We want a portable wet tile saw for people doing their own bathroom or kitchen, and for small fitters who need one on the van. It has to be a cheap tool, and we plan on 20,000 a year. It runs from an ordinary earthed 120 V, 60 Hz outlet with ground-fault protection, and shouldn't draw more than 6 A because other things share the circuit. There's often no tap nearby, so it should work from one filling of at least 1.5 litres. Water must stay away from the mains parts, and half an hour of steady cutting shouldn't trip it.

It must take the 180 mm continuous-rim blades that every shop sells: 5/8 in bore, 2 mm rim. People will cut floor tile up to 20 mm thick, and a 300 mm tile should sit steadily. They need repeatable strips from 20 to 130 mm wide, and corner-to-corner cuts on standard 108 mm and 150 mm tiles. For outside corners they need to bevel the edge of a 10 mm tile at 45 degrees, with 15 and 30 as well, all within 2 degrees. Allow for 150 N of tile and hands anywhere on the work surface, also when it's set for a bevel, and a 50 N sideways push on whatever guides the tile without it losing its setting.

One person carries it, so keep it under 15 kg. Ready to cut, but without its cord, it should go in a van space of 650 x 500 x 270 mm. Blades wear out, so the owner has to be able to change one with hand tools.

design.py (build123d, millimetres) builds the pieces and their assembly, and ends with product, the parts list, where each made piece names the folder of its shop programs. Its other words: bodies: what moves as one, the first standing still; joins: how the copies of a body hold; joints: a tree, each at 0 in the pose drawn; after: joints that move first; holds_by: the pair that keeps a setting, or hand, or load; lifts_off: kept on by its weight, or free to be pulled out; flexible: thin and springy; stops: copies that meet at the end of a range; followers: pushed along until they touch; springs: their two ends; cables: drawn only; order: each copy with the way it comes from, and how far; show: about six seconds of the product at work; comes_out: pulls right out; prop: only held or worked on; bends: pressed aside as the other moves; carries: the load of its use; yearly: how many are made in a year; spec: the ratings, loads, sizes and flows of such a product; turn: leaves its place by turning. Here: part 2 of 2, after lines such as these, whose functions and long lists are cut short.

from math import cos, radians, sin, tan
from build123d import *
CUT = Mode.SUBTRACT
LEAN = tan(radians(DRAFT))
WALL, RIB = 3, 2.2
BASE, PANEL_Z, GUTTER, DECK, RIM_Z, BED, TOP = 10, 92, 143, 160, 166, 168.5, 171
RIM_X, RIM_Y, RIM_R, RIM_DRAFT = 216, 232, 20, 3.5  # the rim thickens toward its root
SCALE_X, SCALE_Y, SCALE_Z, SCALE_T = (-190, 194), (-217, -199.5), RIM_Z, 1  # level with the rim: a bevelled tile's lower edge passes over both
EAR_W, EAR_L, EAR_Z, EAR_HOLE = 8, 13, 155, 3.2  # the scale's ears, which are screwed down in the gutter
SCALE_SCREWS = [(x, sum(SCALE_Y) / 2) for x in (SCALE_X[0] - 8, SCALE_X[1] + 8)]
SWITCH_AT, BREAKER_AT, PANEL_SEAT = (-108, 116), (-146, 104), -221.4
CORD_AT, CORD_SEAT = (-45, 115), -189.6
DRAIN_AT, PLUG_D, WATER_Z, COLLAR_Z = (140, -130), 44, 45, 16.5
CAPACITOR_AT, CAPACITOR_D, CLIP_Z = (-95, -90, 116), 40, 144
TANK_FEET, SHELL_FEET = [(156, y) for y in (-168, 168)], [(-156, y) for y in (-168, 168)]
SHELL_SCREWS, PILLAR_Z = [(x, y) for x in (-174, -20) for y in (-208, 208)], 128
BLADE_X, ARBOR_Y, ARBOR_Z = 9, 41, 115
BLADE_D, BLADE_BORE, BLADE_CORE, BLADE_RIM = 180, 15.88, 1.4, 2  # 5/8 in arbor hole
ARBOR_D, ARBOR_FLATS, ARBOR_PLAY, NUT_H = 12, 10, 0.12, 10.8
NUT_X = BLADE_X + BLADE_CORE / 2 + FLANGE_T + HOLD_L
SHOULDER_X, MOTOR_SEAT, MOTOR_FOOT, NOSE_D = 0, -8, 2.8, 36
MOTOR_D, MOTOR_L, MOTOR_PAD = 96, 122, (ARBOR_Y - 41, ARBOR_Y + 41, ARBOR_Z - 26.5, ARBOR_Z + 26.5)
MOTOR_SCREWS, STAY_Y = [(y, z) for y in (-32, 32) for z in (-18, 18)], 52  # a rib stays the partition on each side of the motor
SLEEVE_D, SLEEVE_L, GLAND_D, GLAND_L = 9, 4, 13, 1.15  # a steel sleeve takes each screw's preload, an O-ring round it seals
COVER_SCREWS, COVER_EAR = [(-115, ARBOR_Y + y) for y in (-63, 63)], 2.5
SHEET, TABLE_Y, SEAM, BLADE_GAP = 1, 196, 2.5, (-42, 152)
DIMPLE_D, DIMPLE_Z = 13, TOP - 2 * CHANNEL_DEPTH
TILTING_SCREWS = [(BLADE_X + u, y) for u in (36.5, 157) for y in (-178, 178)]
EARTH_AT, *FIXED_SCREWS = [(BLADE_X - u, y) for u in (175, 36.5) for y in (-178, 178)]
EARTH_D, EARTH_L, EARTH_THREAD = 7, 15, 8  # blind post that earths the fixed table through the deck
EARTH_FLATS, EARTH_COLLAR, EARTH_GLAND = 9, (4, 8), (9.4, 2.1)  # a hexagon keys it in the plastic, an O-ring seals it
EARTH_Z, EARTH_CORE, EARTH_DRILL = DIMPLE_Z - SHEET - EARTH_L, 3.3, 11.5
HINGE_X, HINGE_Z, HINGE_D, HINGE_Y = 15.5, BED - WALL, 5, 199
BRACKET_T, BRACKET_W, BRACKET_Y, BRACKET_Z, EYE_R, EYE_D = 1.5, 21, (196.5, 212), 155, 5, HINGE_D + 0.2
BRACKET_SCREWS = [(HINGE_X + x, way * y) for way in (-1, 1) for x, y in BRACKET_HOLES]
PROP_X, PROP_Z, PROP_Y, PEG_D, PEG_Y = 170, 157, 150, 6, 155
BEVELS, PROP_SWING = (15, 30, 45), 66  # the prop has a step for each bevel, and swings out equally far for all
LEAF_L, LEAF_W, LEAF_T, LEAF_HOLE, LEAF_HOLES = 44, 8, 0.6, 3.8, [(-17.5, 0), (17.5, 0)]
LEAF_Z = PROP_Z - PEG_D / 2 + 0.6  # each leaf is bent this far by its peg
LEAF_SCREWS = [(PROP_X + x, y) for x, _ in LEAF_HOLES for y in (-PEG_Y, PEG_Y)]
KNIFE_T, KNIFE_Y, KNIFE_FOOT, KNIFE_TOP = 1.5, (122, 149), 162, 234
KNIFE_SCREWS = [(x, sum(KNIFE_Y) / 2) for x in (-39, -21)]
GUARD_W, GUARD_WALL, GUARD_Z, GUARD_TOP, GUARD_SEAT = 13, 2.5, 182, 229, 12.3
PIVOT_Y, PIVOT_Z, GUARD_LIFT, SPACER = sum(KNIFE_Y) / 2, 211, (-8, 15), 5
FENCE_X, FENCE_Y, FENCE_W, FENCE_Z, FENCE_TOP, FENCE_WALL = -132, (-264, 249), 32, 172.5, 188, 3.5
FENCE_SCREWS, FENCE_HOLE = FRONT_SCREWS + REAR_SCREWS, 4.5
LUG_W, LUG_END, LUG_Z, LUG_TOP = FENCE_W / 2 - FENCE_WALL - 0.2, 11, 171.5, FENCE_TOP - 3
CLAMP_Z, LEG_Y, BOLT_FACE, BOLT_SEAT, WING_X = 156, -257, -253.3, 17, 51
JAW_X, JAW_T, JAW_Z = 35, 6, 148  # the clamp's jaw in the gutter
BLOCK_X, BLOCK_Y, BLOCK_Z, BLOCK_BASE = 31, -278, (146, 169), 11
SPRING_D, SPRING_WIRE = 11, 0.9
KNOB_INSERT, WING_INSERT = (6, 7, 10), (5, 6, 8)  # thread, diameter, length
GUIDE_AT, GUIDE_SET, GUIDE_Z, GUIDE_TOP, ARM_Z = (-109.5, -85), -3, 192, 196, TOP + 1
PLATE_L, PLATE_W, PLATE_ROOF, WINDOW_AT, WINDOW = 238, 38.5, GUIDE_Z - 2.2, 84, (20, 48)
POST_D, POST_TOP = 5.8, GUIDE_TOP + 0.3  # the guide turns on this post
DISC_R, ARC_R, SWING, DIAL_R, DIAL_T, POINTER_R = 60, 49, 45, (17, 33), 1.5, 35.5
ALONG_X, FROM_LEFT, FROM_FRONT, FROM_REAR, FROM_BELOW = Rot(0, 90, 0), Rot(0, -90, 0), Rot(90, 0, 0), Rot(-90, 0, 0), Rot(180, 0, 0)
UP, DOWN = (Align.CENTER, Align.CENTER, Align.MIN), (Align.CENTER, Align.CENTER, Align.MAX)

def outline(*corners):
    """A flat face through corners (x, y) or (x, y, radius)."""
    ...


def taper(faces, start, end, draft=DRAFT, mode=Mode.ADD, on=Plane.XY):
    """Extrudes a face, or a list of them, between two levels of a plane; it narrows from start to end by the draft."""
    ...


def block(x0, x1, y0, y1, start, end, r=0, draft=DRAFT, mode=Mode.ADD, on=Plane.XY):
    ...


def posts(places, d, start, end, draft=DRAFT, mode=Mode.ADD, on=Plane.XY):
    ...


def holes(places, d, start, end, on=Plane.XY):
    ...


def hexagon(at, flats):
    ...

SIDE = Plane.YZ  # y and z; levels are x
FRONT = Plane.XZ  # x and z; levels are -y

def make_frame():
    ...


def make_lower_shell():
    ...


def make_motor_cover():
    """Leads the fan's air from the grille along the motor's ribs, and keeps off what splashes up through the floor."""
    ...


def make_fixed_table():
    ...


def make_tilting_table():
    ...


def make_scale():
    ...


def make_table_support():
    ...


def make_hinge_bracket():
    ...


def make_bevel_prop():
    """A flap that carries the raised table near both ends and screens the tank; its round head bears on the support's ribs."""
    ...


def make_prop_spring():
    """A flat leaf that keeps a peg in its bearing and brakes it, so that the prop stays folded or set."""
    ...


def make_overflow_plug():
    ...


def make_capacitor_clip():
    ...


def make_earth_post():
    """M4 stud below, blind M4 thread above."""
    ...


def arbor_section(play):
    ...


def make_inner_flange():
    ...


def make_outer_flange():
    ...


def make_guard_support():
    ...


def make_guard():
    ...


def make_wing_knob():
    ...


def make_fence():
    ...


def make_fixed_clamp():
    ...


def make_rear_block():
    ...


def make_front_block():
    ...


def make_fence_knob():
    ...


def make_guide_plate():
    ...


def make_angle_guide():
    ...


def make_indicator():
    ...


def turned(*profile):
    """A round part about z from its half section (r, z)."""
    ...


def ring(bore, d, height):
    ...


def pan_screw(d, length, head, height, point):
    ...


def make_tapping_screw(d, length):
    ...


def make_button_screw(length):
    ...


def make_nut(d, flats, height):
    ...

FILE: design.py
def make_lock_nut():
    with BuildPart() as nut:
        add(make_nut(4, 7, 3.2))
        add(turned((2, 3.2), (3.3, 3.2), (2.8, 5), (2, 5)))
    return nut.part


def make_hex_bolt():
    with BuildPart() as bolt:
        taper(hexagon((0, 0), 8), 0, 3.5, 0)
        Cylinder(2.5, 16, align=DOWN)
    return bolt.part

def make_carriage_bolt(d, length, thread, head, height, neck, shank):
    with BuildPart() as bolt:
        dome = (head**2 / 4 + height**2) / (2 * height)
        with Locations((0, 0, height - dome)):
            Sphere(dome)
        split(bisect_by=Plane.XY)
        Box(d, d, neck, align=DOWN)
        Cylinder(shank / 2, length, align=DOWN)
        posts([(0, 0)], d, thread - length, -length, 0)
    return bolt.part


MOTOR_LEADS = {name: (x, MOTOR_D / 2 + 8, -52) for name, x in (("live", -15), ("neutral", -5), ("start", 5), ("run", 15))}
MOTOR_EARTH = (0, MOTOR_D / 2, -35)


def make_motor():
    """z is the shaft, 0 the feet that bear on the partition; y points to the front and x upward."""
    r, core, face, end = MOTOR_D / 2, MOTOR_D / 2 - 5, -MOTOR_FOOT, -MOTOR_FOOT - MOTOR_L
    with BuildPart() as motor:
        add(turned((9, end), (core - 5, end), (core, end + 5), (core, face - 14), (r - 2, face - 14), (r - 2, face - 2), (r - 4, face), (NOSE_D / 2, face), (NOSE_D / 2, 5), (15, 5), (15, -2), (8.55, -2), (8.55, end + 5), (9, end + 5)))
        with Locations((0, 0, end + 6)), PolarLocations(r - 3, 30):
            Box(6, 1.6, MOTOR_L - 24, align=UP)  # cooling ribs
        feet = [(z, y) for y, z in MOTOR_SCREWS]
        posts(feet, 16, face - 2, 0, 0)
        holes(feet, 6, 0, -14)
        block(-9, 9, core - 2, r, MOTOR_EARTH[2] - 6, MOTOR_EARTH[2] + 6, draft=0)
        holes([(0, MOTOR_EARTH[2])], 4, -r, 10 - r, FRONT)
        block(-20, 20, core - 7, r + 5, -58, -46, draft=0)  # closed box from which the insulated leads come
        posts([(x, z) for x, _, z in MOTOR_LEADS.values()], 4, -r - 5, -r - 8, 0, on=FRONT)
    return motor.part


ARBOR_END = NUT_X + NUT_H + 2 - MOTOR_SEAT


def make_rotor():
    shoulder, end = SHOULDER_X - MOTOR_SEAT, -MOTOR_FOOT - MOTOR_L - 2
    with BuildPart() as rotor:
        posts([(0, 0)], 17, shoulder, end, 0)
        taper(arbor_section(0), shoulder, ARBOR_END, 0)
        posts([(0, 0)], 26, end + 1.9, end - 19, 0)
        with PolarLocations(25, 9), Locations(Pos(0, 0, end - 12.5) * Rot(-45, 0, 0)):
            Box(26, 16, 1.5)  # fan; it blows toward the motor
    return rotor.part


def make_blade():
    r, core, rim = BLADE_D / 2, BLADE_CORE / 2, BLADE_RIM / 2
    return turned((BLADE_BORE / 2, -core), (r - 7, -core), (r - 7, -rim), (r, -rim), (r, rim), (r - 7, rim), (r - 7, core), (BLADE_BORE / 2, core))


def make_shaft_seal():
    return turned((15, 0), (15, 7), (13.2, 7), (13.2, 2), (10.6, 2), (10.6, 6.6), (10.1, 6.6), (8.5, 5), (9.9, 2), (10, 0))


def make_switch(length, width, rim, cut_l, cut_w, panel, depth, tabs, tab):
    with BuildPart() as housing:
        block(-length / 2, length / 2, -width / 2, width / 2, 0, rim, 1, 0)
        Box(cut_l - 0.3, cut_w - 0.3, depth, align=DOWN)
        for way in (-1, 1):  # snap wedges
            end = way * (cut_l / 2 - 0.2)
            taper(outline((end, 0.6 - panel), (end + way * 0.75, -panel - 0.4), (end, -0.65 * depth)), -0.22 * cut_w, 0.22 * cut_w, 0, on=FRONT)
        block(1.15 - cut_l / 2, cut_l / 2 - 1.15, 0.85 - cut_w / 2, cut_w / 2 - 0.85, rim, -2.5 - length / 10, draft=0, mode=CUT)
        holes([(0, rim / 2)], 1.3, 0.4 - cut_w / 2, cut_w / 2 - 0.4, FRONT)
        with Locations(*[(x, y, -depth) for x, y in tabs]):
            Box(0.8, *tab, align=DOWN)
    return housing.part


def make_rocker(rim, cut_l, cut_w, tilt):
    r, top = cut_l / 2 - 1.3, rim / 2 + 0.3
    with BuildPart() as rocker:
        with BuildSketch(FRONT):
            Circle(r)
            add(outline((0, top), (-r, top + r * tan(radians(tilt))), (-r, -2), (r, -2), (r, top + r * tan(radians(tilt)))), mode=Mode.INTERSECT)
        extrude(amount=cut_w / 2 - 1, both=True)
        posts([(0, 0)], 1.2, 0.45 - cut_w / 2, cut_w / 2 - 0.45, 0, on=FRONT)
    return rocker.part.rotate(Axis.Y, -tilt).translate((0, 0, rim / 2))


def make_switch_boot():
    def hood(r, width):
        extrude(FRONT * outline((-r, 0), (r, 0), (r, r + 5, r - 1), (-r, r + 5, r - 1)), width / 2, both=True, mode=Mode.ADD if r > 16 else CUT)

    with BuildPart() as boot:
        hood(16.5, 27)
        fillet(boot.faces().filter_by(Axis.Y).edges().filter_by(lambda e: e.center().Z > 1), 8)
        block(-18.8, 18.8, -14.8, 14.8, 0, 3.2, 3, 0)
        hood(13.5, 20.5)
        block(-15.5, 15.5, -12.5, 12.5, 0, 2.2, 1, 0, CUT)
    return boot.part


BREAKER_TABS = [(x, 0, -38) for x in (-9, 9)]


def make_breaker():
    with BuildPart() as breaker:
        block(-14, 14, -7, 7, -2.3, -34, 2, 0)
        posts([(0, 0)], 11, -2.3, 8, 0)
        posts([(0, 0)], 6, 8, 15, 0)  # reset button
        with Locations(*BREAKER_TABS):
            Box(0.8, 6.3, 9)
    return breaker.part


def make_breaker_boot():
    with BuildPart() as boot:
        add(turned((0, 0), (7.8, 0), (7.8, 10), (6, 21, 4), (0, 21)))
        taper(hexagon((0, 0), 16), 0, 4, 0)
        holes([(0, 0)], 11, 0, 9)
        holes([(0, 0)], 7, 9, 17)
    return boot.part


def make_capacitor():
    with BuildPart() as capacitor:
        Cylinder(CAPACITOR_D / 2, 94)
        fillet(capacitor.edges().filter_by(GeomType.CIRCLE), 1)
        with Locations((0, -8, 47), (0, 8, 47)):
            Box(6.3, 0.8, 9, align=UP)
    return capacitor.part


def make_cord_bushing():
    with BuildPart() as bushing:
        add(turned((4, -10.8), (6.1, -10.8), (7.5, -2.8), (6.9, -2.8), (6.9, 0), (4, 0)))
        Box(20, 12.4, 30, mode=Mode.INTERSECT)
        add(ring(8, 17, 7.2))
    return bushing.part


def make_mains_plug():
    with BuildPart() as plug:  # NEMA 5-15P
        block(-13, 13, -13.5, 13.5, 0, 26, 8, 0)
        posts([(0, 0)], 12, 26, 46, 3)
        with Locations((-6.35, 5.2), (6.35, 5.2)):
            Box(1.52, 6.35, 17.5, align=DOWN)
        posts([(0, -6.7)], 4.75, 0, -20.6, 0)
    return plug.part


def make_ring_terminal():
    with BuildPart() as terminal:
        add(ring(4.3, 8, 0.75))
        block(3, 8, -1.4, 1.4, 0, 0.75, draft=0)
        posts([(0, 2.15)], 4.2, 7, 17, 0, on=SIDE)
    return terminal.part


def make_foot():
    return turned((2.15, 0), (10, 0), (8.5, -BASE, 1), (4.5, -BASE), (4.5, -2.8), (2.15, -2.8))


# Where things stand
ARBOR = Pos(0, ARBOR_Y, ARBOR_Z)
MOTOR = ARBOR * Pos(MOTOR_SEAT, 0, 0) * Location(Plane(origin=(0, 0, 0), x_dir=(0, 0, 1), z_dir=(1, 0, 0)))
ON_ARBOR = lambda x: MOTOR * Pos(0, 0, x - MOTOR_SEAT)
ON_PANEL = lambda x, z: Pos(x, PANEL_SEAT, z) * FROM_FRONT
SWITCH, BREAKER = ON_PANEL(*SWITCH_AT) * Rot(0, 0, 90), ON_PANEL(*BREAKER_AT)
SWITCH_TABS = [(x, y) for x in (0, 10) for y in (-5.5, 5.5)]
CAPACITOR = Pos(*CAPACITOR_AT) * ALONG_X
FENCE, GUARD = Pos(FENCE_X, 0, 0), Pos(BLADE_X, 0, 0)
PLATE = Pos(*GUIDE_AT, 0)
GUIDE = PLATE * Rot(0, 0, GUIDE_SET)
CLAMP = lambda y: Pos(FENCE_X, y, CLAMP_Z) * FROM_FRONT
PIVOT = lambda x: Pos(BLADE_X + x, PIVOT_Y, PIVOT_Z)
ARC_BOLT = lambda z: PLATE * Pos(-ARC_R, 0, z)
MOTOR_HOLES = lambda out: [Pos(MOTOR_SEAT + out, ARBOR_Y + y, ARBOR_Z + z) * ALONG_X for y, z in MOTOR_SCREWS]
MOTOR_RING = MOTOR * Pos(*MOTOR_EARTH) * FROM_REAR
LINK_RING = MOTOR_RING * Pos(0, 0, 0.75) * Rot(0, 0, 180)
TABLE_RING = Pos(*EARTH_AT, EARTH_Z) * Rot(0, 0, 90) * FROM_BELOW
MAINS_PLUG = Pos(-270, 330, 13.5) * FROM_FRONT
BLOCK_FACE = BLOCK_Y + (CLAMP_Z - 9 - BLOCK_Z[0]) * LEAN
SPRING_Y = (BLOCK_Y + BLOCK_BASE - 0.1, LEG_Y + 0.1)

if __name__ == "__main__":
    big_screw, screw, small_screw = make_tapping_screw(4.2, 16), make_tapping_screw(3.5, 13), make_tapping_screw(2.9, 9.5)
    short_screw, lock_nut, insert = make_tapping_screw(3.5, 9.5), make_lock_nut(), lambda thread, d, length: ring(thread, d, -length)
    wing_knob, leaf, foot, terminal = make_wing_knob(), make_prop_spring(), make_foot(), make_ring_terminal()
    motor_screw, fence_screw, large_washer, bracket = pan_screw(6, 16, 12, 4.6, False), make_button_screw(12), ring(6.4, 18, 1.6), make_hinge_bracket()
    assembly = Compound(children=[
        Location() * make_frame(),  # Frame-1
        Location() * make_lower_shell(),  # Lower shell-1
        *[Pos(x, y, PILLAR_Z - WALL) * FROM_BELOW * big_screw for x, y in SHELL_SCREWS],  # Shell screw
        *[Pos(x, y, BASE) * foot for x, y in TANK_FEET + SHELL_FEET],  # Foot
        *[Pos(x, y, BASE - 2.8) * FROM_BELOW * big_screw for x, y in TANK_FEET + SHELL_FEET],  # Foot screw
        Pos(*DRAIN_AT, 0) * make_overflow_plug(),  # Overflow plug-1
        Pos(*DRAIN_AT, BASE + WALL + 1.5) * Torus(10.25, 1.25),  # Plug O-ring-1
        MOTOR * make_motor(),  # Motor-1
        MOTOR * make_rotor(),  # Rotor-1
        MOTOR * Pos(0, 0, -2) * make_shaft_seal(),  # Shaft seal-1
        MOTOR * Pos(0, 0, -MOTOR_FOOT / 2) * Torus(19.75, 1.75),  # Motor O-ring-1
        *[at * ring(6.4, SLEEVE_D, SLEEVE_L) for at in MOTOR_HOLES(0)],  # Motor sleeve
        *[at * Torus(5.25, 0.75) for at in MOTOR_HOLES(GLAND_L / 2)],  # Sleeve O-ring
        *[at * large_washer for at in MOTOR_HOLES(SLEEVE_L)],  # Motor washer
        *[at * motor_screw for at in MOTOR_HOLES(SLEEVE_L + 1.6)],  # Motor screw
        Location() * make_motor_cover(),  # Motor cover-1
        *[Pos(x, y, DECK - WALL - COVER_EAR) * FROM_BELOW * short_screw for x, y in COVER_SCREWS],  # Cover screw
        ON_ARBOR(BLADE_X - BLADE_CORE / 2) * make_inner_flange(),  # Inner flange-1
        ON_ARBOR(BLADE_X) * make_blade(),  # Blade-1
        ON_ARBOR(BLADE_X + BLADE_CORE / 2) * FROM_BELOW * make_outer_flange(),  # Outer flange-1
        ON_ARBOR(NUT_X) * make_nut(ARBOR_D, 18, NUT_H),  # Arbor nut-1

        SWITCH * make_switch(31, 25, 2.2, 28.5, 22, 2.4, 17, SWITCH_TABS, (6.3, 9)),  # Main switch-1
        SWITCH * make_rocker(2.2, 28.5, 22, 8),  # Main rocker-1
        SWITCH * make_switch_boot(),  # Switch boot-1
        BREAKER * make_breaker(),  # Breaker-1
        BREAKER * make_breaker_boot(),  # Breaker boot-1
        Pos(*CAPACITOR_AT) * Location(SIDE) * make_capacitor_clip(),  # Capacitor clip-1
        Pos(*CAPACITOR_AT[:2], CLIP_Z - 2) * FROM_BELOW * screw,  # Clip screw-1
        CAPACITOR * make_capacitor(),  # Capacitor-1
        Pos(CORD_SEAT, *CORD_AT) * FROM_LEFT * make_cord_bushing(),  # Cord bushing-1
        MAINS_PLUG * make_mains_plug(),  # Mains plug-1
        *[at * terminal for at in (MOTOR_RING, LINK_RING, TABLE_RING)],  # Earth terminal
        *[at * Pos(0, 0, 0.75) * ring(4.3, 8, 0.5) for at in (LINK_RING, TABLE_RING)],  # Earth washer
        LINK_RING * Pos(0, 0, 1.25) * pan_screw(4, 8, 8, 3.1, False),  # Motor earth screw-1
        Pos(*EARTH_AT, EARTH_Z) * make_earth_post(),  # Earth post-1
        Pos(*EARTH_AT, DIMPLE_Z - SHEET - EARTH_GLAND[1] + 0.75) * Torus(4.25, 0.75),  # Earth O-ring-1
        Pos(*EARTH_AT, DIMPLE_Z) * make_button_screw(8),  # Table earth screw-1
        TABLE_RING * Pos(0, 0, 1.25) * make_nut(4, 7, 3.2),  # Earth nut-1
        Location() * make_fixed_table(),  # Fixed table-1
        Location() * make_scale(),  # Scale-1
        *[Pos(x, y, EAR_Z + SCALE_T) * small_screw for x, y in SCALE_SCREWS],  # Scale screw
        *[Pos(x, y, DIMPLE_Z) * screw for x, y in FIXED_SCREWS + TILTING_SCREWS],  # Table screw
        Location() * make_tilting_table(),  # Tilting table-1
        Location() * make_table_support(),  # Table support-1
        *[Pos(HINGE_X, 0, 0) * Rot(0, 0, turn) * bracket for turn in (180, 0)],  # Hinge bracket
        *[Pos(x, y, BRACKET_Z + BRACKET_T) * short_screw for x, y in BRACKET_SCREWS],  # Bracket screw
        Pos(PROP_X, 0, PROP_Z) * make_bevel_prop(),  # Bevel prop-1
        *[Pos(PROP_X, y, LEAF_Z) * leaf for y in (-PEG_Y, PEG_Y)],  # Prop spring
        *[Pos(x, y, LEAF_Z - LEAF_T) * FROM_BELOW * short_screw for x, y in LEAF_SCREWS],  # Leaf screw
        Location() * make_guard_support(),  # Guard support-1
        *[Pos(x, y, KNIFE_FOOT + KNIFE_T) * big_screw for x, y in KNIFE_SCREWS],  # Support screw
        GUARD * make_guard(),  # Guard-1
        PIVOT(GUARD_SEAT) * ALONG_X * make_carriage_bolt(5, 35, 16, 13, 3, 3.5, 4.48),  # Guard bolt-1
        *[PIVOT(x) * ALONG_X * ring(5.3, 15, SPACER) for x in (KNIFE_T / 2, -KNIFE_T / 2 - SPACER)],  # Guard spacer
        PIVOT(-GUARD_SEAT) * FROM_LEFT * ring(5.3, 10, 1),  # Guard washer-1
        ARC_BOLT(GUIDE_TOP) * ring(5.3, 15, 1),  # Guide washer-1
        PIVOT(-GUARD_SEAT - 1) * FROM_LEFT * wing_knob,  # Guard knob-1
        ARC_BOLT(GUIDE_TOP + 1) * Rot(0, 0, -50) * wing_knob,  # Guide knob-1
        *[at * FROM_BELOW * insert(*WING_INSERT) for at in (PIVOT(-GUARD_SEAT - 1) * FROM_LEFT, ARC_BOLT(GUIDE_TOP + 1))],  # Wing insert
        FENCE * make_fence(),  # Fence-1
        FENCE * make_fixed_clamp(),  # Fixed clamp-1
        FENCE * make_rear_block(),  # Rear block-1
        *[FENCE * Pos(x, y, FENCE_TOP - 1) * fence_screw for x, y in FENCE_SCREWS],  # Fence screw
        *[FENCE * Pos(x, y, LUG_TOP - WALL) * FROM_BELOW * lock_nut for x, y in FENCE_SCREWS],  # Fence nut
        CLAMP(BOLT_FACE) * FROM_BELOW * make_carriage_bolt(6, 35, 18, 16, 3.5, 4, 5.35),  # Clamp bolt-1
        CLAMP(SPRING_Y[1]) * ring(SPRING_D - 2 * SPRING_WIRE, SPRING_D, SPRING_Y[1] - SPRING_Y[0]),  # Clamp spring-1
        FENCE * make_front_block(),  # Front block-1
        CLAMP(BLOCK_FACE) * large_washer,  # Clamp washer-1
        CLAMP(BLOCK_FACE - 1.6) * make_fence_knob(),  # Fence knob-1
        CLAMP(BLOCK_FACE - 1.6) * FROM_BELOW * insert(*KNOB_INSERT),  # Fence knob insert-1
        PLATE * make_guide_plate(),  # Guide plate-1
        GUIDE * make_angle_guide(),  # Angle guide-1
        GUIDE * make_indicator(),  # Indicator-1
        ARC_BOLT(PLATE_ROOF) * FROM_BELOW * make_hex_bolt(),  # Guide bolt-1
        PLATE * Pos(0, 0, POST_TOP) * ring(3.2, 9, 0.8),  # Pivot washer-1
        PLATE * Pos(0, 0, POST_TOP + 0.8) * small_screw,  # Pivot screw-1
    ])


def made(folder, material, finish):
    return {"folder": folder, "material": material, "finish": finish}


def bought(name, material, finish, grams, **more):
    return {"bought": name, "material": material, "finish": finish, "grams": grams, **more}


def stainless(name):
    return {"bought": name, "material": "stainless steel 304", "finish": "stainless steel"}


def thread(male, d, pitch, start, end):
    return {"male": male, "d": d, "pitch": pitch, "from": start, "to": end}


def copies(name, *numbers):
    return [f"{name}-{k}" for k in (numbers if len(numbers) > 1 else range(1, numbers[0] + 1))]


def put(names, way=None, travel=40, **more):
    names = [names] if isinstance(names, str) else names
    return {"put": names, **({"from": way, "travel": travel} if way else {}), **more}


def spot(place, *point):
    return [round(v, 2) for v in (place * Pos(*point)).position]


def wire(colour, *points, d=2.4):
    return {"d": d, "finish": f"{colour} plastic", "through": [["frame", list(at), list(way)] for at, way in points]}


X, Y, Z, MX, MY, MZ = [1, 0, 0], [0, 1, 0], [0, 0, 1], [-1, 0, 0], [0, -1, 0], [0, 0, -1]
BLACK, LIGHT = "#2b2b2b plastic", "#c4c4c4 plastic"
MOTOR_NAME = "capacitor-run induction motor 120 V 60 Hz 5 A 3300 rpm, fan-cooled, with thermal cut-out"
SWITCH_NAME = "splash-proof rocker switch 31 x 25 with boot, cut-out 28.5 x 22, 2-pole, 16 A"
TILTING_TABLE_SCREWS = copies("Table screw", 4, 5, 6, 7)
CORD_END, LUG = (CORD_SEAT + 13, *CORD_AT), (17, 0, 2.15)
SWITCH_TAB = [spot(SWITCH, x, y, -25) for x, y in SWITCH_TABS]
MOTOR_LEAD = {name: spot(MOTOR, *at) for name, at in MOTOR_LEADS.items()}

product = {
    "name": "Portable wet tile saw",
    "yearly": 20000,
    "pieces": {
        "Frame": made("frame", "PP-GF30 V0", BLACK),
        "Lower shell": made("lower_shell", "PA6-GF30 V0", BLACK),
        "Motor cover": made("motor_cover", "PP V0", BLACK),
        "Earth post": {**made("earth_post", "stainless steel 304", "stainless steel"), "threads": [thread(True, 4, 0.7, [0, 0, -EARTH_THREAD], [0, 0, -1]), thread(False, 4, 0.7, [0, 0, EARTH_L], [0, 0, EARTH_L - EARTH_THREAD])]},
        "Overflow plug": made("overflow_plug", "PP", LIGHT),
        "Capacitor clip": {**made("capacitor_clip", "PA6-GF30 V0", BLACK), "flexible": True},
        "Fixed table": made("fixed_table", "stainless steel 304", "stainless steel"),
        "Tilting table": made("tilting_table", "stainless steel 304", "stainless steel"),
        "Scale": made("scale", "aluminium 5052-H32", "aluminium"),
        "Table support": made("table_support", "PP-GF30", BLACK),
        "Hinge bracket": made("hinge_bracket", "stainless steel 304", "stainless steel"),
        "Bevel prop": made("bevel_prop", "PP-GF30", BLACK),
        "Prop spring": {**made("prop_spring", "stainless spring steel 301", "stainless steel"), "flexible": True},
        "Inner flange": made("inner_flange", "sintered stainless steel", "stainless steel"),
        "Outer flange": made("outer_flange", "sintered stainless steel", "stainless steel"),
        "Guard support": made("guard_support", "stainless spring steel 301", "stainless steel"),
        "Guard": made("guard", "PC", "clear"),
        "Guard knob": made("wing_knob", "PA6-GF30", LIGHT),
        "Guide knob": made("wing_knob", "PA6-GF30", BLACK),
        "Fence": made("fence", "aluminium 6063-T6", "#2b2b2b anodised"),
        "Fixed clamp": made("fixed_clamp", "aluminium A380", "#2b2b2b paint"),
        "Rear block": made("rear_block", "PA6-GF30", BLACK),
        "Front block": made("front_block", "PA6-GF30", BLACK),
        "Fence knob": made("fence_knob", "PA6-GF30", BLACK),
        "Clamp spring": made("clamp_spring", "stainless steel 304", "stainless steel"),
        "Guide plate": made("guide_plate", "ABS", BLACK),
        "Angle guide": made("angle_guide", "ABS", BLACK),
        "Indicator": made("indicator", "ABS", LIGHT),
        "Motor": bought(MOTOR_NAME, "steel", "aluminium", 5200, threads=[*[thread(False, 6, 1, [z, y, 0], [z, y, -14]) for y, z in MOTOR_SCREWS], thread(False, 4, 0.7, MOTOR_EARTH, [0, MOTOR_EARTH[1] - 10, MOTOR_EARTH[2]])]),
        "Rotor": bought(MOTOR_NAME, "stainless steel 420", "steel", 350, threads=[thread(True, ARBOR_D, 1.75, [0, 0, ARBOR_END], [0, 0, ARBOR_END - NUT_H - 6])]),
        "Blade": bought("continuous-rim diamond tile blade 180 x 2 x 15.88", "hardened steel", "#909090 paint", 290),
        "Shaft seal": bought("rotary shaft seal 17 x 30 x 7, type A, nbr", "rubber", "black rubber", 7),
        "Motor sleeve": bought("compression limiter for M6, bore 6.4, outside 9, length 4, stainless A2", "stainless steel 304", "stainless steel", 1),
        "Motor washer": bought("large washer ISO7093 M6, 18 x 1.6, stainless A2", "stainless steel 304", "stainless steel", 2.8),
        "Main switch": bought(SWITCH_NAME, "pa66", "black plastic", 11),
        "Main rocker": bought(SWITCH_NAME, "pa66", "black plastic", 4),
        "Switch boot": bought(SWITCH_NAME, "silicone", "#b8b8b8 plastic", 6),
        "Breaker": bought("push-to-reset thermal circuit breaker 125 V 6 A", "bakelite", "black plastic", 18, threads=[thread(True, 11, 1, [0, 0, 8], [0, 0, -2])]),
        "Breaker boot": bought("sealing boot with M11 x 1 nut for a circuit breaker", "PVC", "#b8b8b8 plastic", 3, threads=[thread(False, 11, 1, [0, 0, 0], [0, 0, 9])]),
        "Capacitor": bought("motor run capacitor 25 uF 450 V, 40 x 94, tags", "pp filled with film and resin", "white plastic", 136),
        "Cord bushing": bought("snap-in cord strain relief bushing for an 8 mm cord", "pa6", "black plastic", 2),
        "Mains plug": bought("earthed mains plug NEMA 5-15P on 1.8 m of three-core 18 AWG cord", "pvc", "black plastic", 168),
        "Earth terminal": bought("insulated M4 ring lug for 18 AWG", "copper, tinned", "tin", 0.6),
        "Earth washer": bought("serrated lock washer M4, DIN 6798 A, stainless A2", "stainless steel 304", "stainless steel", 0.1),
        "Foot": bought("rubber foot 20 x 10, screw hole M4, 9 kg", "rubber", "black rubber", 3.4),
        "Guard bolt": bought("carriage bolt M5 x 35, DIN 603, stainless A2", "stainless steel 304", "stainless steel", 7, threads=[thread(True, 5, 0.8, [0, 0, -35], [0, 0, -19])]),
        "Clamp bolt": bought("carriage bolt M6 x 35, DIN 603, stainless A2", "stainless steel 304", "stainless steel", 10, threads=[thread(True, 6, 1, [0, 0, -35], [0, 0, -17])]),
        "Guard spacer": bought("round spacer M5 x 5, bore 5.3, outside 15, nylon", "pa6", "white plastic", 0.9),
        "Plug O-ring": {"bought": "ORING 18x2.5"},
        "Motor O-ring": {"bought": "ORING 36x3.5"},
        "Sleeve O-ring": {"bought": "ORING 9x1.5"},
        "Earth O-ring": {"bought": "ORING 7x1.5"},
        # knurled inserts for moulding in, of these sizes
        "Wing insert": {"bought": "INSERT M5x8"},
        "Fence knob insert": {"bought": "INSERT M6x10"},
        **{name: stainless("TAPPING 4.2x16") for name in ("Shell screw", "Foot screw", "Support screw")},
        **{name: stainless("TAPPING 3.5x13") for name in ("Table screw", "Clip screw")},
        **{name: stainless("TAPPING 3.5x9.5") for name in ("Leaf screw", "Bracket screw", "Cover screw")},
        **{name: stainless("TAPPING 2.9x9.5") for name in ("Scale screw", "Pivot screw")},
        "Guard washer": stainless("ISO7089 M5"),
        "Earth nut": stainless("ISO4032 M4"),
        "Fence nut": stainless("ISO10511 M4"),
        "Motor screw": stainless("ISO7045 M6x16"),  # with a locking patch on the thread
        "Motor earth screw": stainless("ISO7045 M4x8"),
        "Table earth screw": stainless("ISO7380 M4x8"),  # with a locking patch on the thread
        "Fence screw": stainless("ISO7380 M4x12"),
        "Guide bolt": stainless("ISO4017 M5x16"),
        "Arbor nut": stainless("ISO4032 M12"),
        "Clamp washer": bought("large washer ISO7093 M6, 18 x 1.6, stainless A2, blackened", "stainless steel 304", "blackened steel", 2.8),
        "Pivot washer": bought("large washer ISO7093 M3, 9 x 0.8, stainless A2", "stainless steel 304", "stainless steel", 0.4),
        "Guide washer": bought("large washer ISO7093 M5, 15 x 1, stainless A2, blackened", "stainless steel 304", "blackened steel", 1.2),
    },
    "bodies": {
        "frame": ["Frame-1"],
        "arbor": ["Rotor-1", "Inner flange-1", "Blade-1", "Outer flange-1", "Arbor nut-1"],
        "main rocker": ["Main rocker-1"],
        "table": ["Table support-1", "Tilting table-1", *TILTING_TABLE_SCREWS, *copies("Prop spring", 2), *copies("Leaf screw", 4)],
        "prop": ["Bevel prop-1"],
        "guard": ["Guard-1", "Guard bolt-1", *copies("Guard spacer", 2), "Guard washer-1"],
        "guard knob": ["Guard knob-1", "Wing insert-1"],
        "fence": ["Fence-1", "Fixed clamp-1", "Rear block-1", *copies("Fence screw", 4), *copies("Fence nut", 4), "Clamp bolt-1", "Clamp spring-1"],
        "front block": ["Front block-1", "Clamp washer-1"],
        "fence knob": ["Fence knob-1", "Fence knob insert-1"],
        "guide plate": ["Guide plate-1", "Guide bolt-1", "Guide washer-1", "Pivot washer-1", "Pivot screw-1"],
        "angle guide": ["Angle guide-1", "Indicator-1"],
        "guide knob": ["Guide knob-1", "Wing insert-2"],
    },
    "joins": [
        ["Shaft seal-1", "Motor-1", "press"],
        ["Main switch-1", "Frame-1", "snap"],
        ["Cord bushing-1", "Frame-1", "snap"],
        ["Capacitor-1", "Capacitor clip-1", "clamp"],
        ["Plug O-ring-1", "Frame-1", "press"],
        ["Overflow plug-1", "Plug O-ring-1", "press"],
        ["Wing insert-1", "Guard knob-1", "overmould"],
        ["Wing insert-2", "Guide knob-1", "overmould"],
        ["Fence knob insert-1", "Fence knob-1", "overmould"],
        ["Indicator-1", "Angle guide-1", "glue"],
        ["Earth post-1", "Frame-1", "overmould"],
    ],
    "joints": [
        {"name": "blade", "type": "hinge", "on": "frame", "moves": "arbor", "at": [BLADE_X, ARBOR_Y, ARBOR_Z], "axis": X},
        {"name": "main switch", "type": "hinge", "on": "frame", "moves": "main rocker", "at": spot(SWITCH, 0, 0, 1.1), "axis": MX, "range": [0, 16]},
        # a knob's range starts where it touches; it is drawn tight from there
        {"name": "guard knob", "type": "screw", "on": "guard", "moves": "guard knob", "at": spot(PIVOT(0), 0, 0, 0), "axis": MX, "pitch": 0.8, "range": [0, 4320], "comes_out": True},
        {"name": "guard", "type": "turn-slide", "on": "frame", "moves": "guard", "at": spot(PIVOT(0), 0, 0, 0), "axis": Z, "about": MX, "range": {"slide": GUARD_LIFT, "turn": [-3.4, 40]}, "after": {"guard knob": 180}, "holds_by": ["Guard spacer-1", "Guard support-1"]},
        # the prop holds the raised table at 15, 30 or 45; for a blade change the rear bracket is unscrewed and the table drawn back
        {"name": "bevel", "type": "hinge", "on": "frame", "moves": "table", "at": [HINGE_X, 0, HINGE_Z], "axis": MY, "range": [0, 49]},
        {"name": "prop", "type": "hinge", "on": "table", "moves": "prop", "at": [PROP_X, 0, PROP_Z], "axis": MY, "range": [0, PROP_SWING], "after": {"bevel": 45}, "holds_by": ["Bevel prop-1", "Prop spring-1"]},
        {"name": "fence knob", "type": "screw", "on": "fence", "moves": "fence knob", "at": spot(CLAMP(BLOCK_Y), 0, 0, 0), "axis": MY, "pitch": 1, "range": [0, 3240], "comes_out": True},
        {"name": "front block", "type": "slide", "on": "fence", "moves": "front block", "at": spot(CLAMP(BLOCK_Y), 0, 0, 0), "axis": MY, "range": [0, 9]},
        # the range is that left of the blade, with the angle guide taken off; the fence is lifted over to the right side
        {"name": "fence", "type": "slide", "on": "frame", "moves": "fence", "at": [FENCE_X, 0, RIM_Z], "axis": X, "range": [RIM_R - RIM_X + JAW_X - FENCE_X - 1, 111.9], "after": {"fence knob": 540, "feed": -310}, "lifts_off": True, "holds_by": ["Front block-1", "Frame-1"]},
        {"name": "feed", "type": "slide", "on": "fence", "moves": "guide plate", "at": [FENCE_X, GUIDE_AT[1], FENCE_TOP], "axis": Y, "range": [-310, 200], "lifts_off": True, "comes_out": True},
        {"name": "guide knob", "type": "screw", "on": "guide plate", "moves": "guide knob", "at": spot(ARC_BOLT(GUIDE_TOP), 0, 0, 0), "axis": Z, "pitch": 0.8, "range": [0, 3960], "comes_out": True},
        {"name": "mitre", "type": "hinge", "on": "guide plate", "moves": "angle guide", "at": [*GUIDE_AT, GUIDE_Z], "axis": Z, "range": [-SWING - GUIDE_SET, SWING - GUIDE_SET], "after": {"guide knob": 180}, "holds_by": ["Angle guide-1", "Guide plate-1"]},
    ],
    "stops": [
        {"joint": "bevel", "at": 0, "between": ["Table support-1", "Frame-1"]},
        {"joint": "prop", "at": 0, "between": ["Bevel prop-1", "Table support-1"]},
        *[{"joint": "guard.slide", "at": at, "between": ["Guard bolt-1", "Guard support-1"]} for at in GUARD_LIFT],
        *[{"joint": "mitre", "at": way * SWING - GUIDE_SET, "between": ["Angle guide-1", "Guide bolt-1"]} for way in (-1, 1)],
    ],
    "followers": [{"joint": "front block", "between": ["Clamp washer-1", "Fence knob-1"], "toward": 1}],
    "bends": [[leaf, "Bevel prop-1"] for leaf in copies("Prop spring", 2)],
    "springs": [{"copy": "Clamp spring-1", "from": ["fence", spot(CLAMP(SPRING_Y[1]), 0, 0, 0)], "to": ["front block", spot(CLAMP(SPRING_Y[0]), 0, 0, 0)]}],
    "cables": [  # the cores end in fully insulated push-on receptacles
        wire("black", (spot(MAINS_PLUG, 0, 0, 46), MY), ((-240, 120, 8), MY), ((-228, -10, 40), [0, -0.5, 1]), ((CORD_SEAT - 7, *CORD_AT), X), (CORD_END, X), d=7.8),  # hangs in a drip loop
        wire("black", (CORD_END, X), ((-160, -75, 122), MY), ((-155, -150, 125), MY), (SWITCH_TAB[0], MY)),  # live
        wire("white", (CORD_END, X), ((-164, -75, 112), MY), ((-150, -150, 112), MY), (SWITCH_TAB[1], MY)),  # neutral
        wire("green", (CORD_END, X), ((-120, -42, 135), X), ((-60, -25, 150), X), (spot(MOTOR_RING, *LUG), MZ)),  # earth
        wire("green", (spot(LINK_RING, *LUG), MZ), ((-47, -18, 93), MY), ((-70, -36, 93), MX), ((-125, -50, 100), [-1, 0, 1]), ((-160, -58, 140), MY), (spot(TABLE_RING, *LUG), MY)),
        wire("black", (SWITCH_TAB[2], Y), ((-125, -170, 122), MX), (spot(BREAKER, 9, 0, -42), MY)),
        wire("black", (spot(BREAKER, -9, 0, -42), Y), ((-120, -130, 85), Y), ((-70, -50, 88), Y), (MOTOR_LEAD["live"], Y)),
        wire("white", (SWITCH_TAB[3], Y), ((-100, -130, 85), Y), ((-60, -55, 90), Y), (MOTOR_LEAD["neutral"], Y)),
        wire("brown", (spot(CAPACITOR, 0, 8, 55), X), ((-35, -50, 118), Y), (MOTOR_LEAD["start"], Y)),
        wire("brown", (spot(CAPACITOR, 0, -8, 55), X), ((-26, -55, 128), Y), (MOTOR_LEAD["run"], Y)),
    ],
    "order": [
        put("Earth post-1"), put("Frame-1", MZ, 170),  # the frame is moulded round the post

        {"group": "motor", "steps": [put(["Motor-1", "Rotor-1"]), put("Shaft seal-1", X), put("Motor O-ring-1", X), put("Earth terminal-1", MY), put("Earth terminal-2", MY), put("Earth washer-1", MY), put("Motor earth screw-1", MY)]},
        put(copies("Sleeve O-ring", 4), MX, 20), put("@motor", path=[[-16, 0, 0], [0, 0, -11.5], [-27, 0, 0], [0, 0, -160]]),
        put(copies("Motor sleeve", 4), X, 20), put(copies("Motor washer", 4), X, 20), put(copies("Motor screw", 4), X, 25),
        put("Motor cover-1", MZ, 150), put(copies("Cover screw", 2), MZ, 150),
        put("Capacitor clip-1", MZ, 140), put("Clip screw-1", MZ, 140), put("Capacitor-1", MZ, 140),
        put(["Main switch-1", "Main rocker-1", "Switch boot-1"], MY, 50),
        put("Breaker-1", path=[[0, 20, 0], [0, 0, -130]]), put("Breaker boot-1", MY),
        put("Cord bushing-1", MX, 50), put("Mains plug-1", MX),
        put("Earth terminal-3", MZ, 150), put("Earth washer-2", MZ, 150), put("Earth nut-1", MZ, 150),
        put("Lower shell-1", MZ, 140), put(copies("Shell screw", 4), MZ, 140),
        put(copies("Foot", 4), MZ), put(copies("Foot screw", 4), MZ),
        # from here on the saw stands on its feet
        put("Plug O-ring-1", Z, 170), put("Overflow plug-1", Z, 170),
        *[put(name, path=[[40, 0, 0], [0, 0, 160]]) for name in ("Inner flange-1", "Blade-1", "Outer flange-1", "Arbor nut-1")],
        put("Guard support-1", Z), put(copies("Support screw", 2), Z),
        put("Earth O-ring-1", Z), put("Fixed table-1", Z, 70), put([*copies("Table screw", 3), "Table earth screw-1"], Z),
        put("Hinge bracket-1", Z), put(copies("Bracket screw", 2), Z),
        {"group": "table", "steps": [put("Table support-1"), put("Bevel prop-1", MZ), put(copies("Prop spring", 2), MZ), put(copies("Leaf screw", 4), MZ), put("Tilting table-1", Z), put(TILTING_TABLE_SCREWS, Z)]},
        put("Scale-1", Z), put(copies("Scale screw", 2), Z),
        put("@table", turn={"at": [HINGE_X, 0, HINGE_Z], "axis": MY, "angle": 5}, path=[[0, 3, 0], [0, 0, 110]]),  # front pin first
        put("Hinge bracket-2", path=[[0, 4, 0], [0, 0, 40]]), put(copies("Bracket screw", 3, 4), Z),
        put("Guard-1", Z, 60), put(copies("Guard spacer", 2), MZ, 18), put("Guard bolt-1", X, 45), put("Guard washer-1", MX, 20),
        # each knob is moulded round its insert
        {"group": "guard knob", "steps": [put("Wing insert-1"), put("Guard knob-1", MX)]},
        put("@guard knob", MX, 20),
        {"group": "fence", "steps": [put("Fence-1"), put(["Fixed clamp-1", "Rear block-1"], MZ), put(copies("Fence nut", 4), MZ, 45), put(copies("Fence screw", 4), Z), put("Clamp bolt-1", Y, 45)]},
        put("@fence", Z, 50), put("Clamp spring-1", MY), put("Front block-1", MY, 60), put("Clamp washer-1", MY),
        {"group": "fence knob", "steps": [put("Fence knob insert-1"), put("Fence knob-1", MY)]},
        put("@fence knob", MY),
        {"group": "guide knob", "steps": [put("Wing insert-2"), put("Guide knob-1", Z)]},
        {"group": "guide", "steps": [put("Guide plate-1"), put("Angle guide-1", Z), put("Indicator-1", Z), put("Pivot washer-1", Z), put("Pivot screw-1", Z), put("Guide bolt-1", MZ), put("Guide washer-1", Z), put("@guide knob", Z)]},
        put("@guide", Z),
    ],
    "show": [
        {"move": {"main switch": 16}, "seconds": 0.4},
        {"move": {"blade": 2160, "feed": 150}, "seconds": 2, "steady": True},
        {"move": {"blade": 3240, "feed": 0}, "seconds": 1, "steady": True},
        {"move": {"main switch": 0, "guard knob": 180}, "seconds": 0.4},
        {"move": {"guard.slide": 15, "bevel": 45}, "seconds": 1},
        {"move": {"prop": PROP_SWING, "guard knob": 0}, "seconds": 0.7},
        {"move": {"main switch": 16, "blade": 4320}, "seconds": 1, "steady": True},
    ],
    "carries": [{"on": ["Fixed table-1", "Tilting table-1"], "newtons": 150}],
    "spec": {
        "volts": 120, "watts": 600, "grams": 13200, "size": [None, None, 234],
        "loads": [{"joint": "blade", "newton_metres": 3}, {"joint": "fence knob", "newton_metres": 1.5}, {"on": "Fence-1", "newtons": 50, "way": MX, "at": [FENCE_X + FENCE_W / 2, 0, FENCE_Z + 2]}],
    },
}
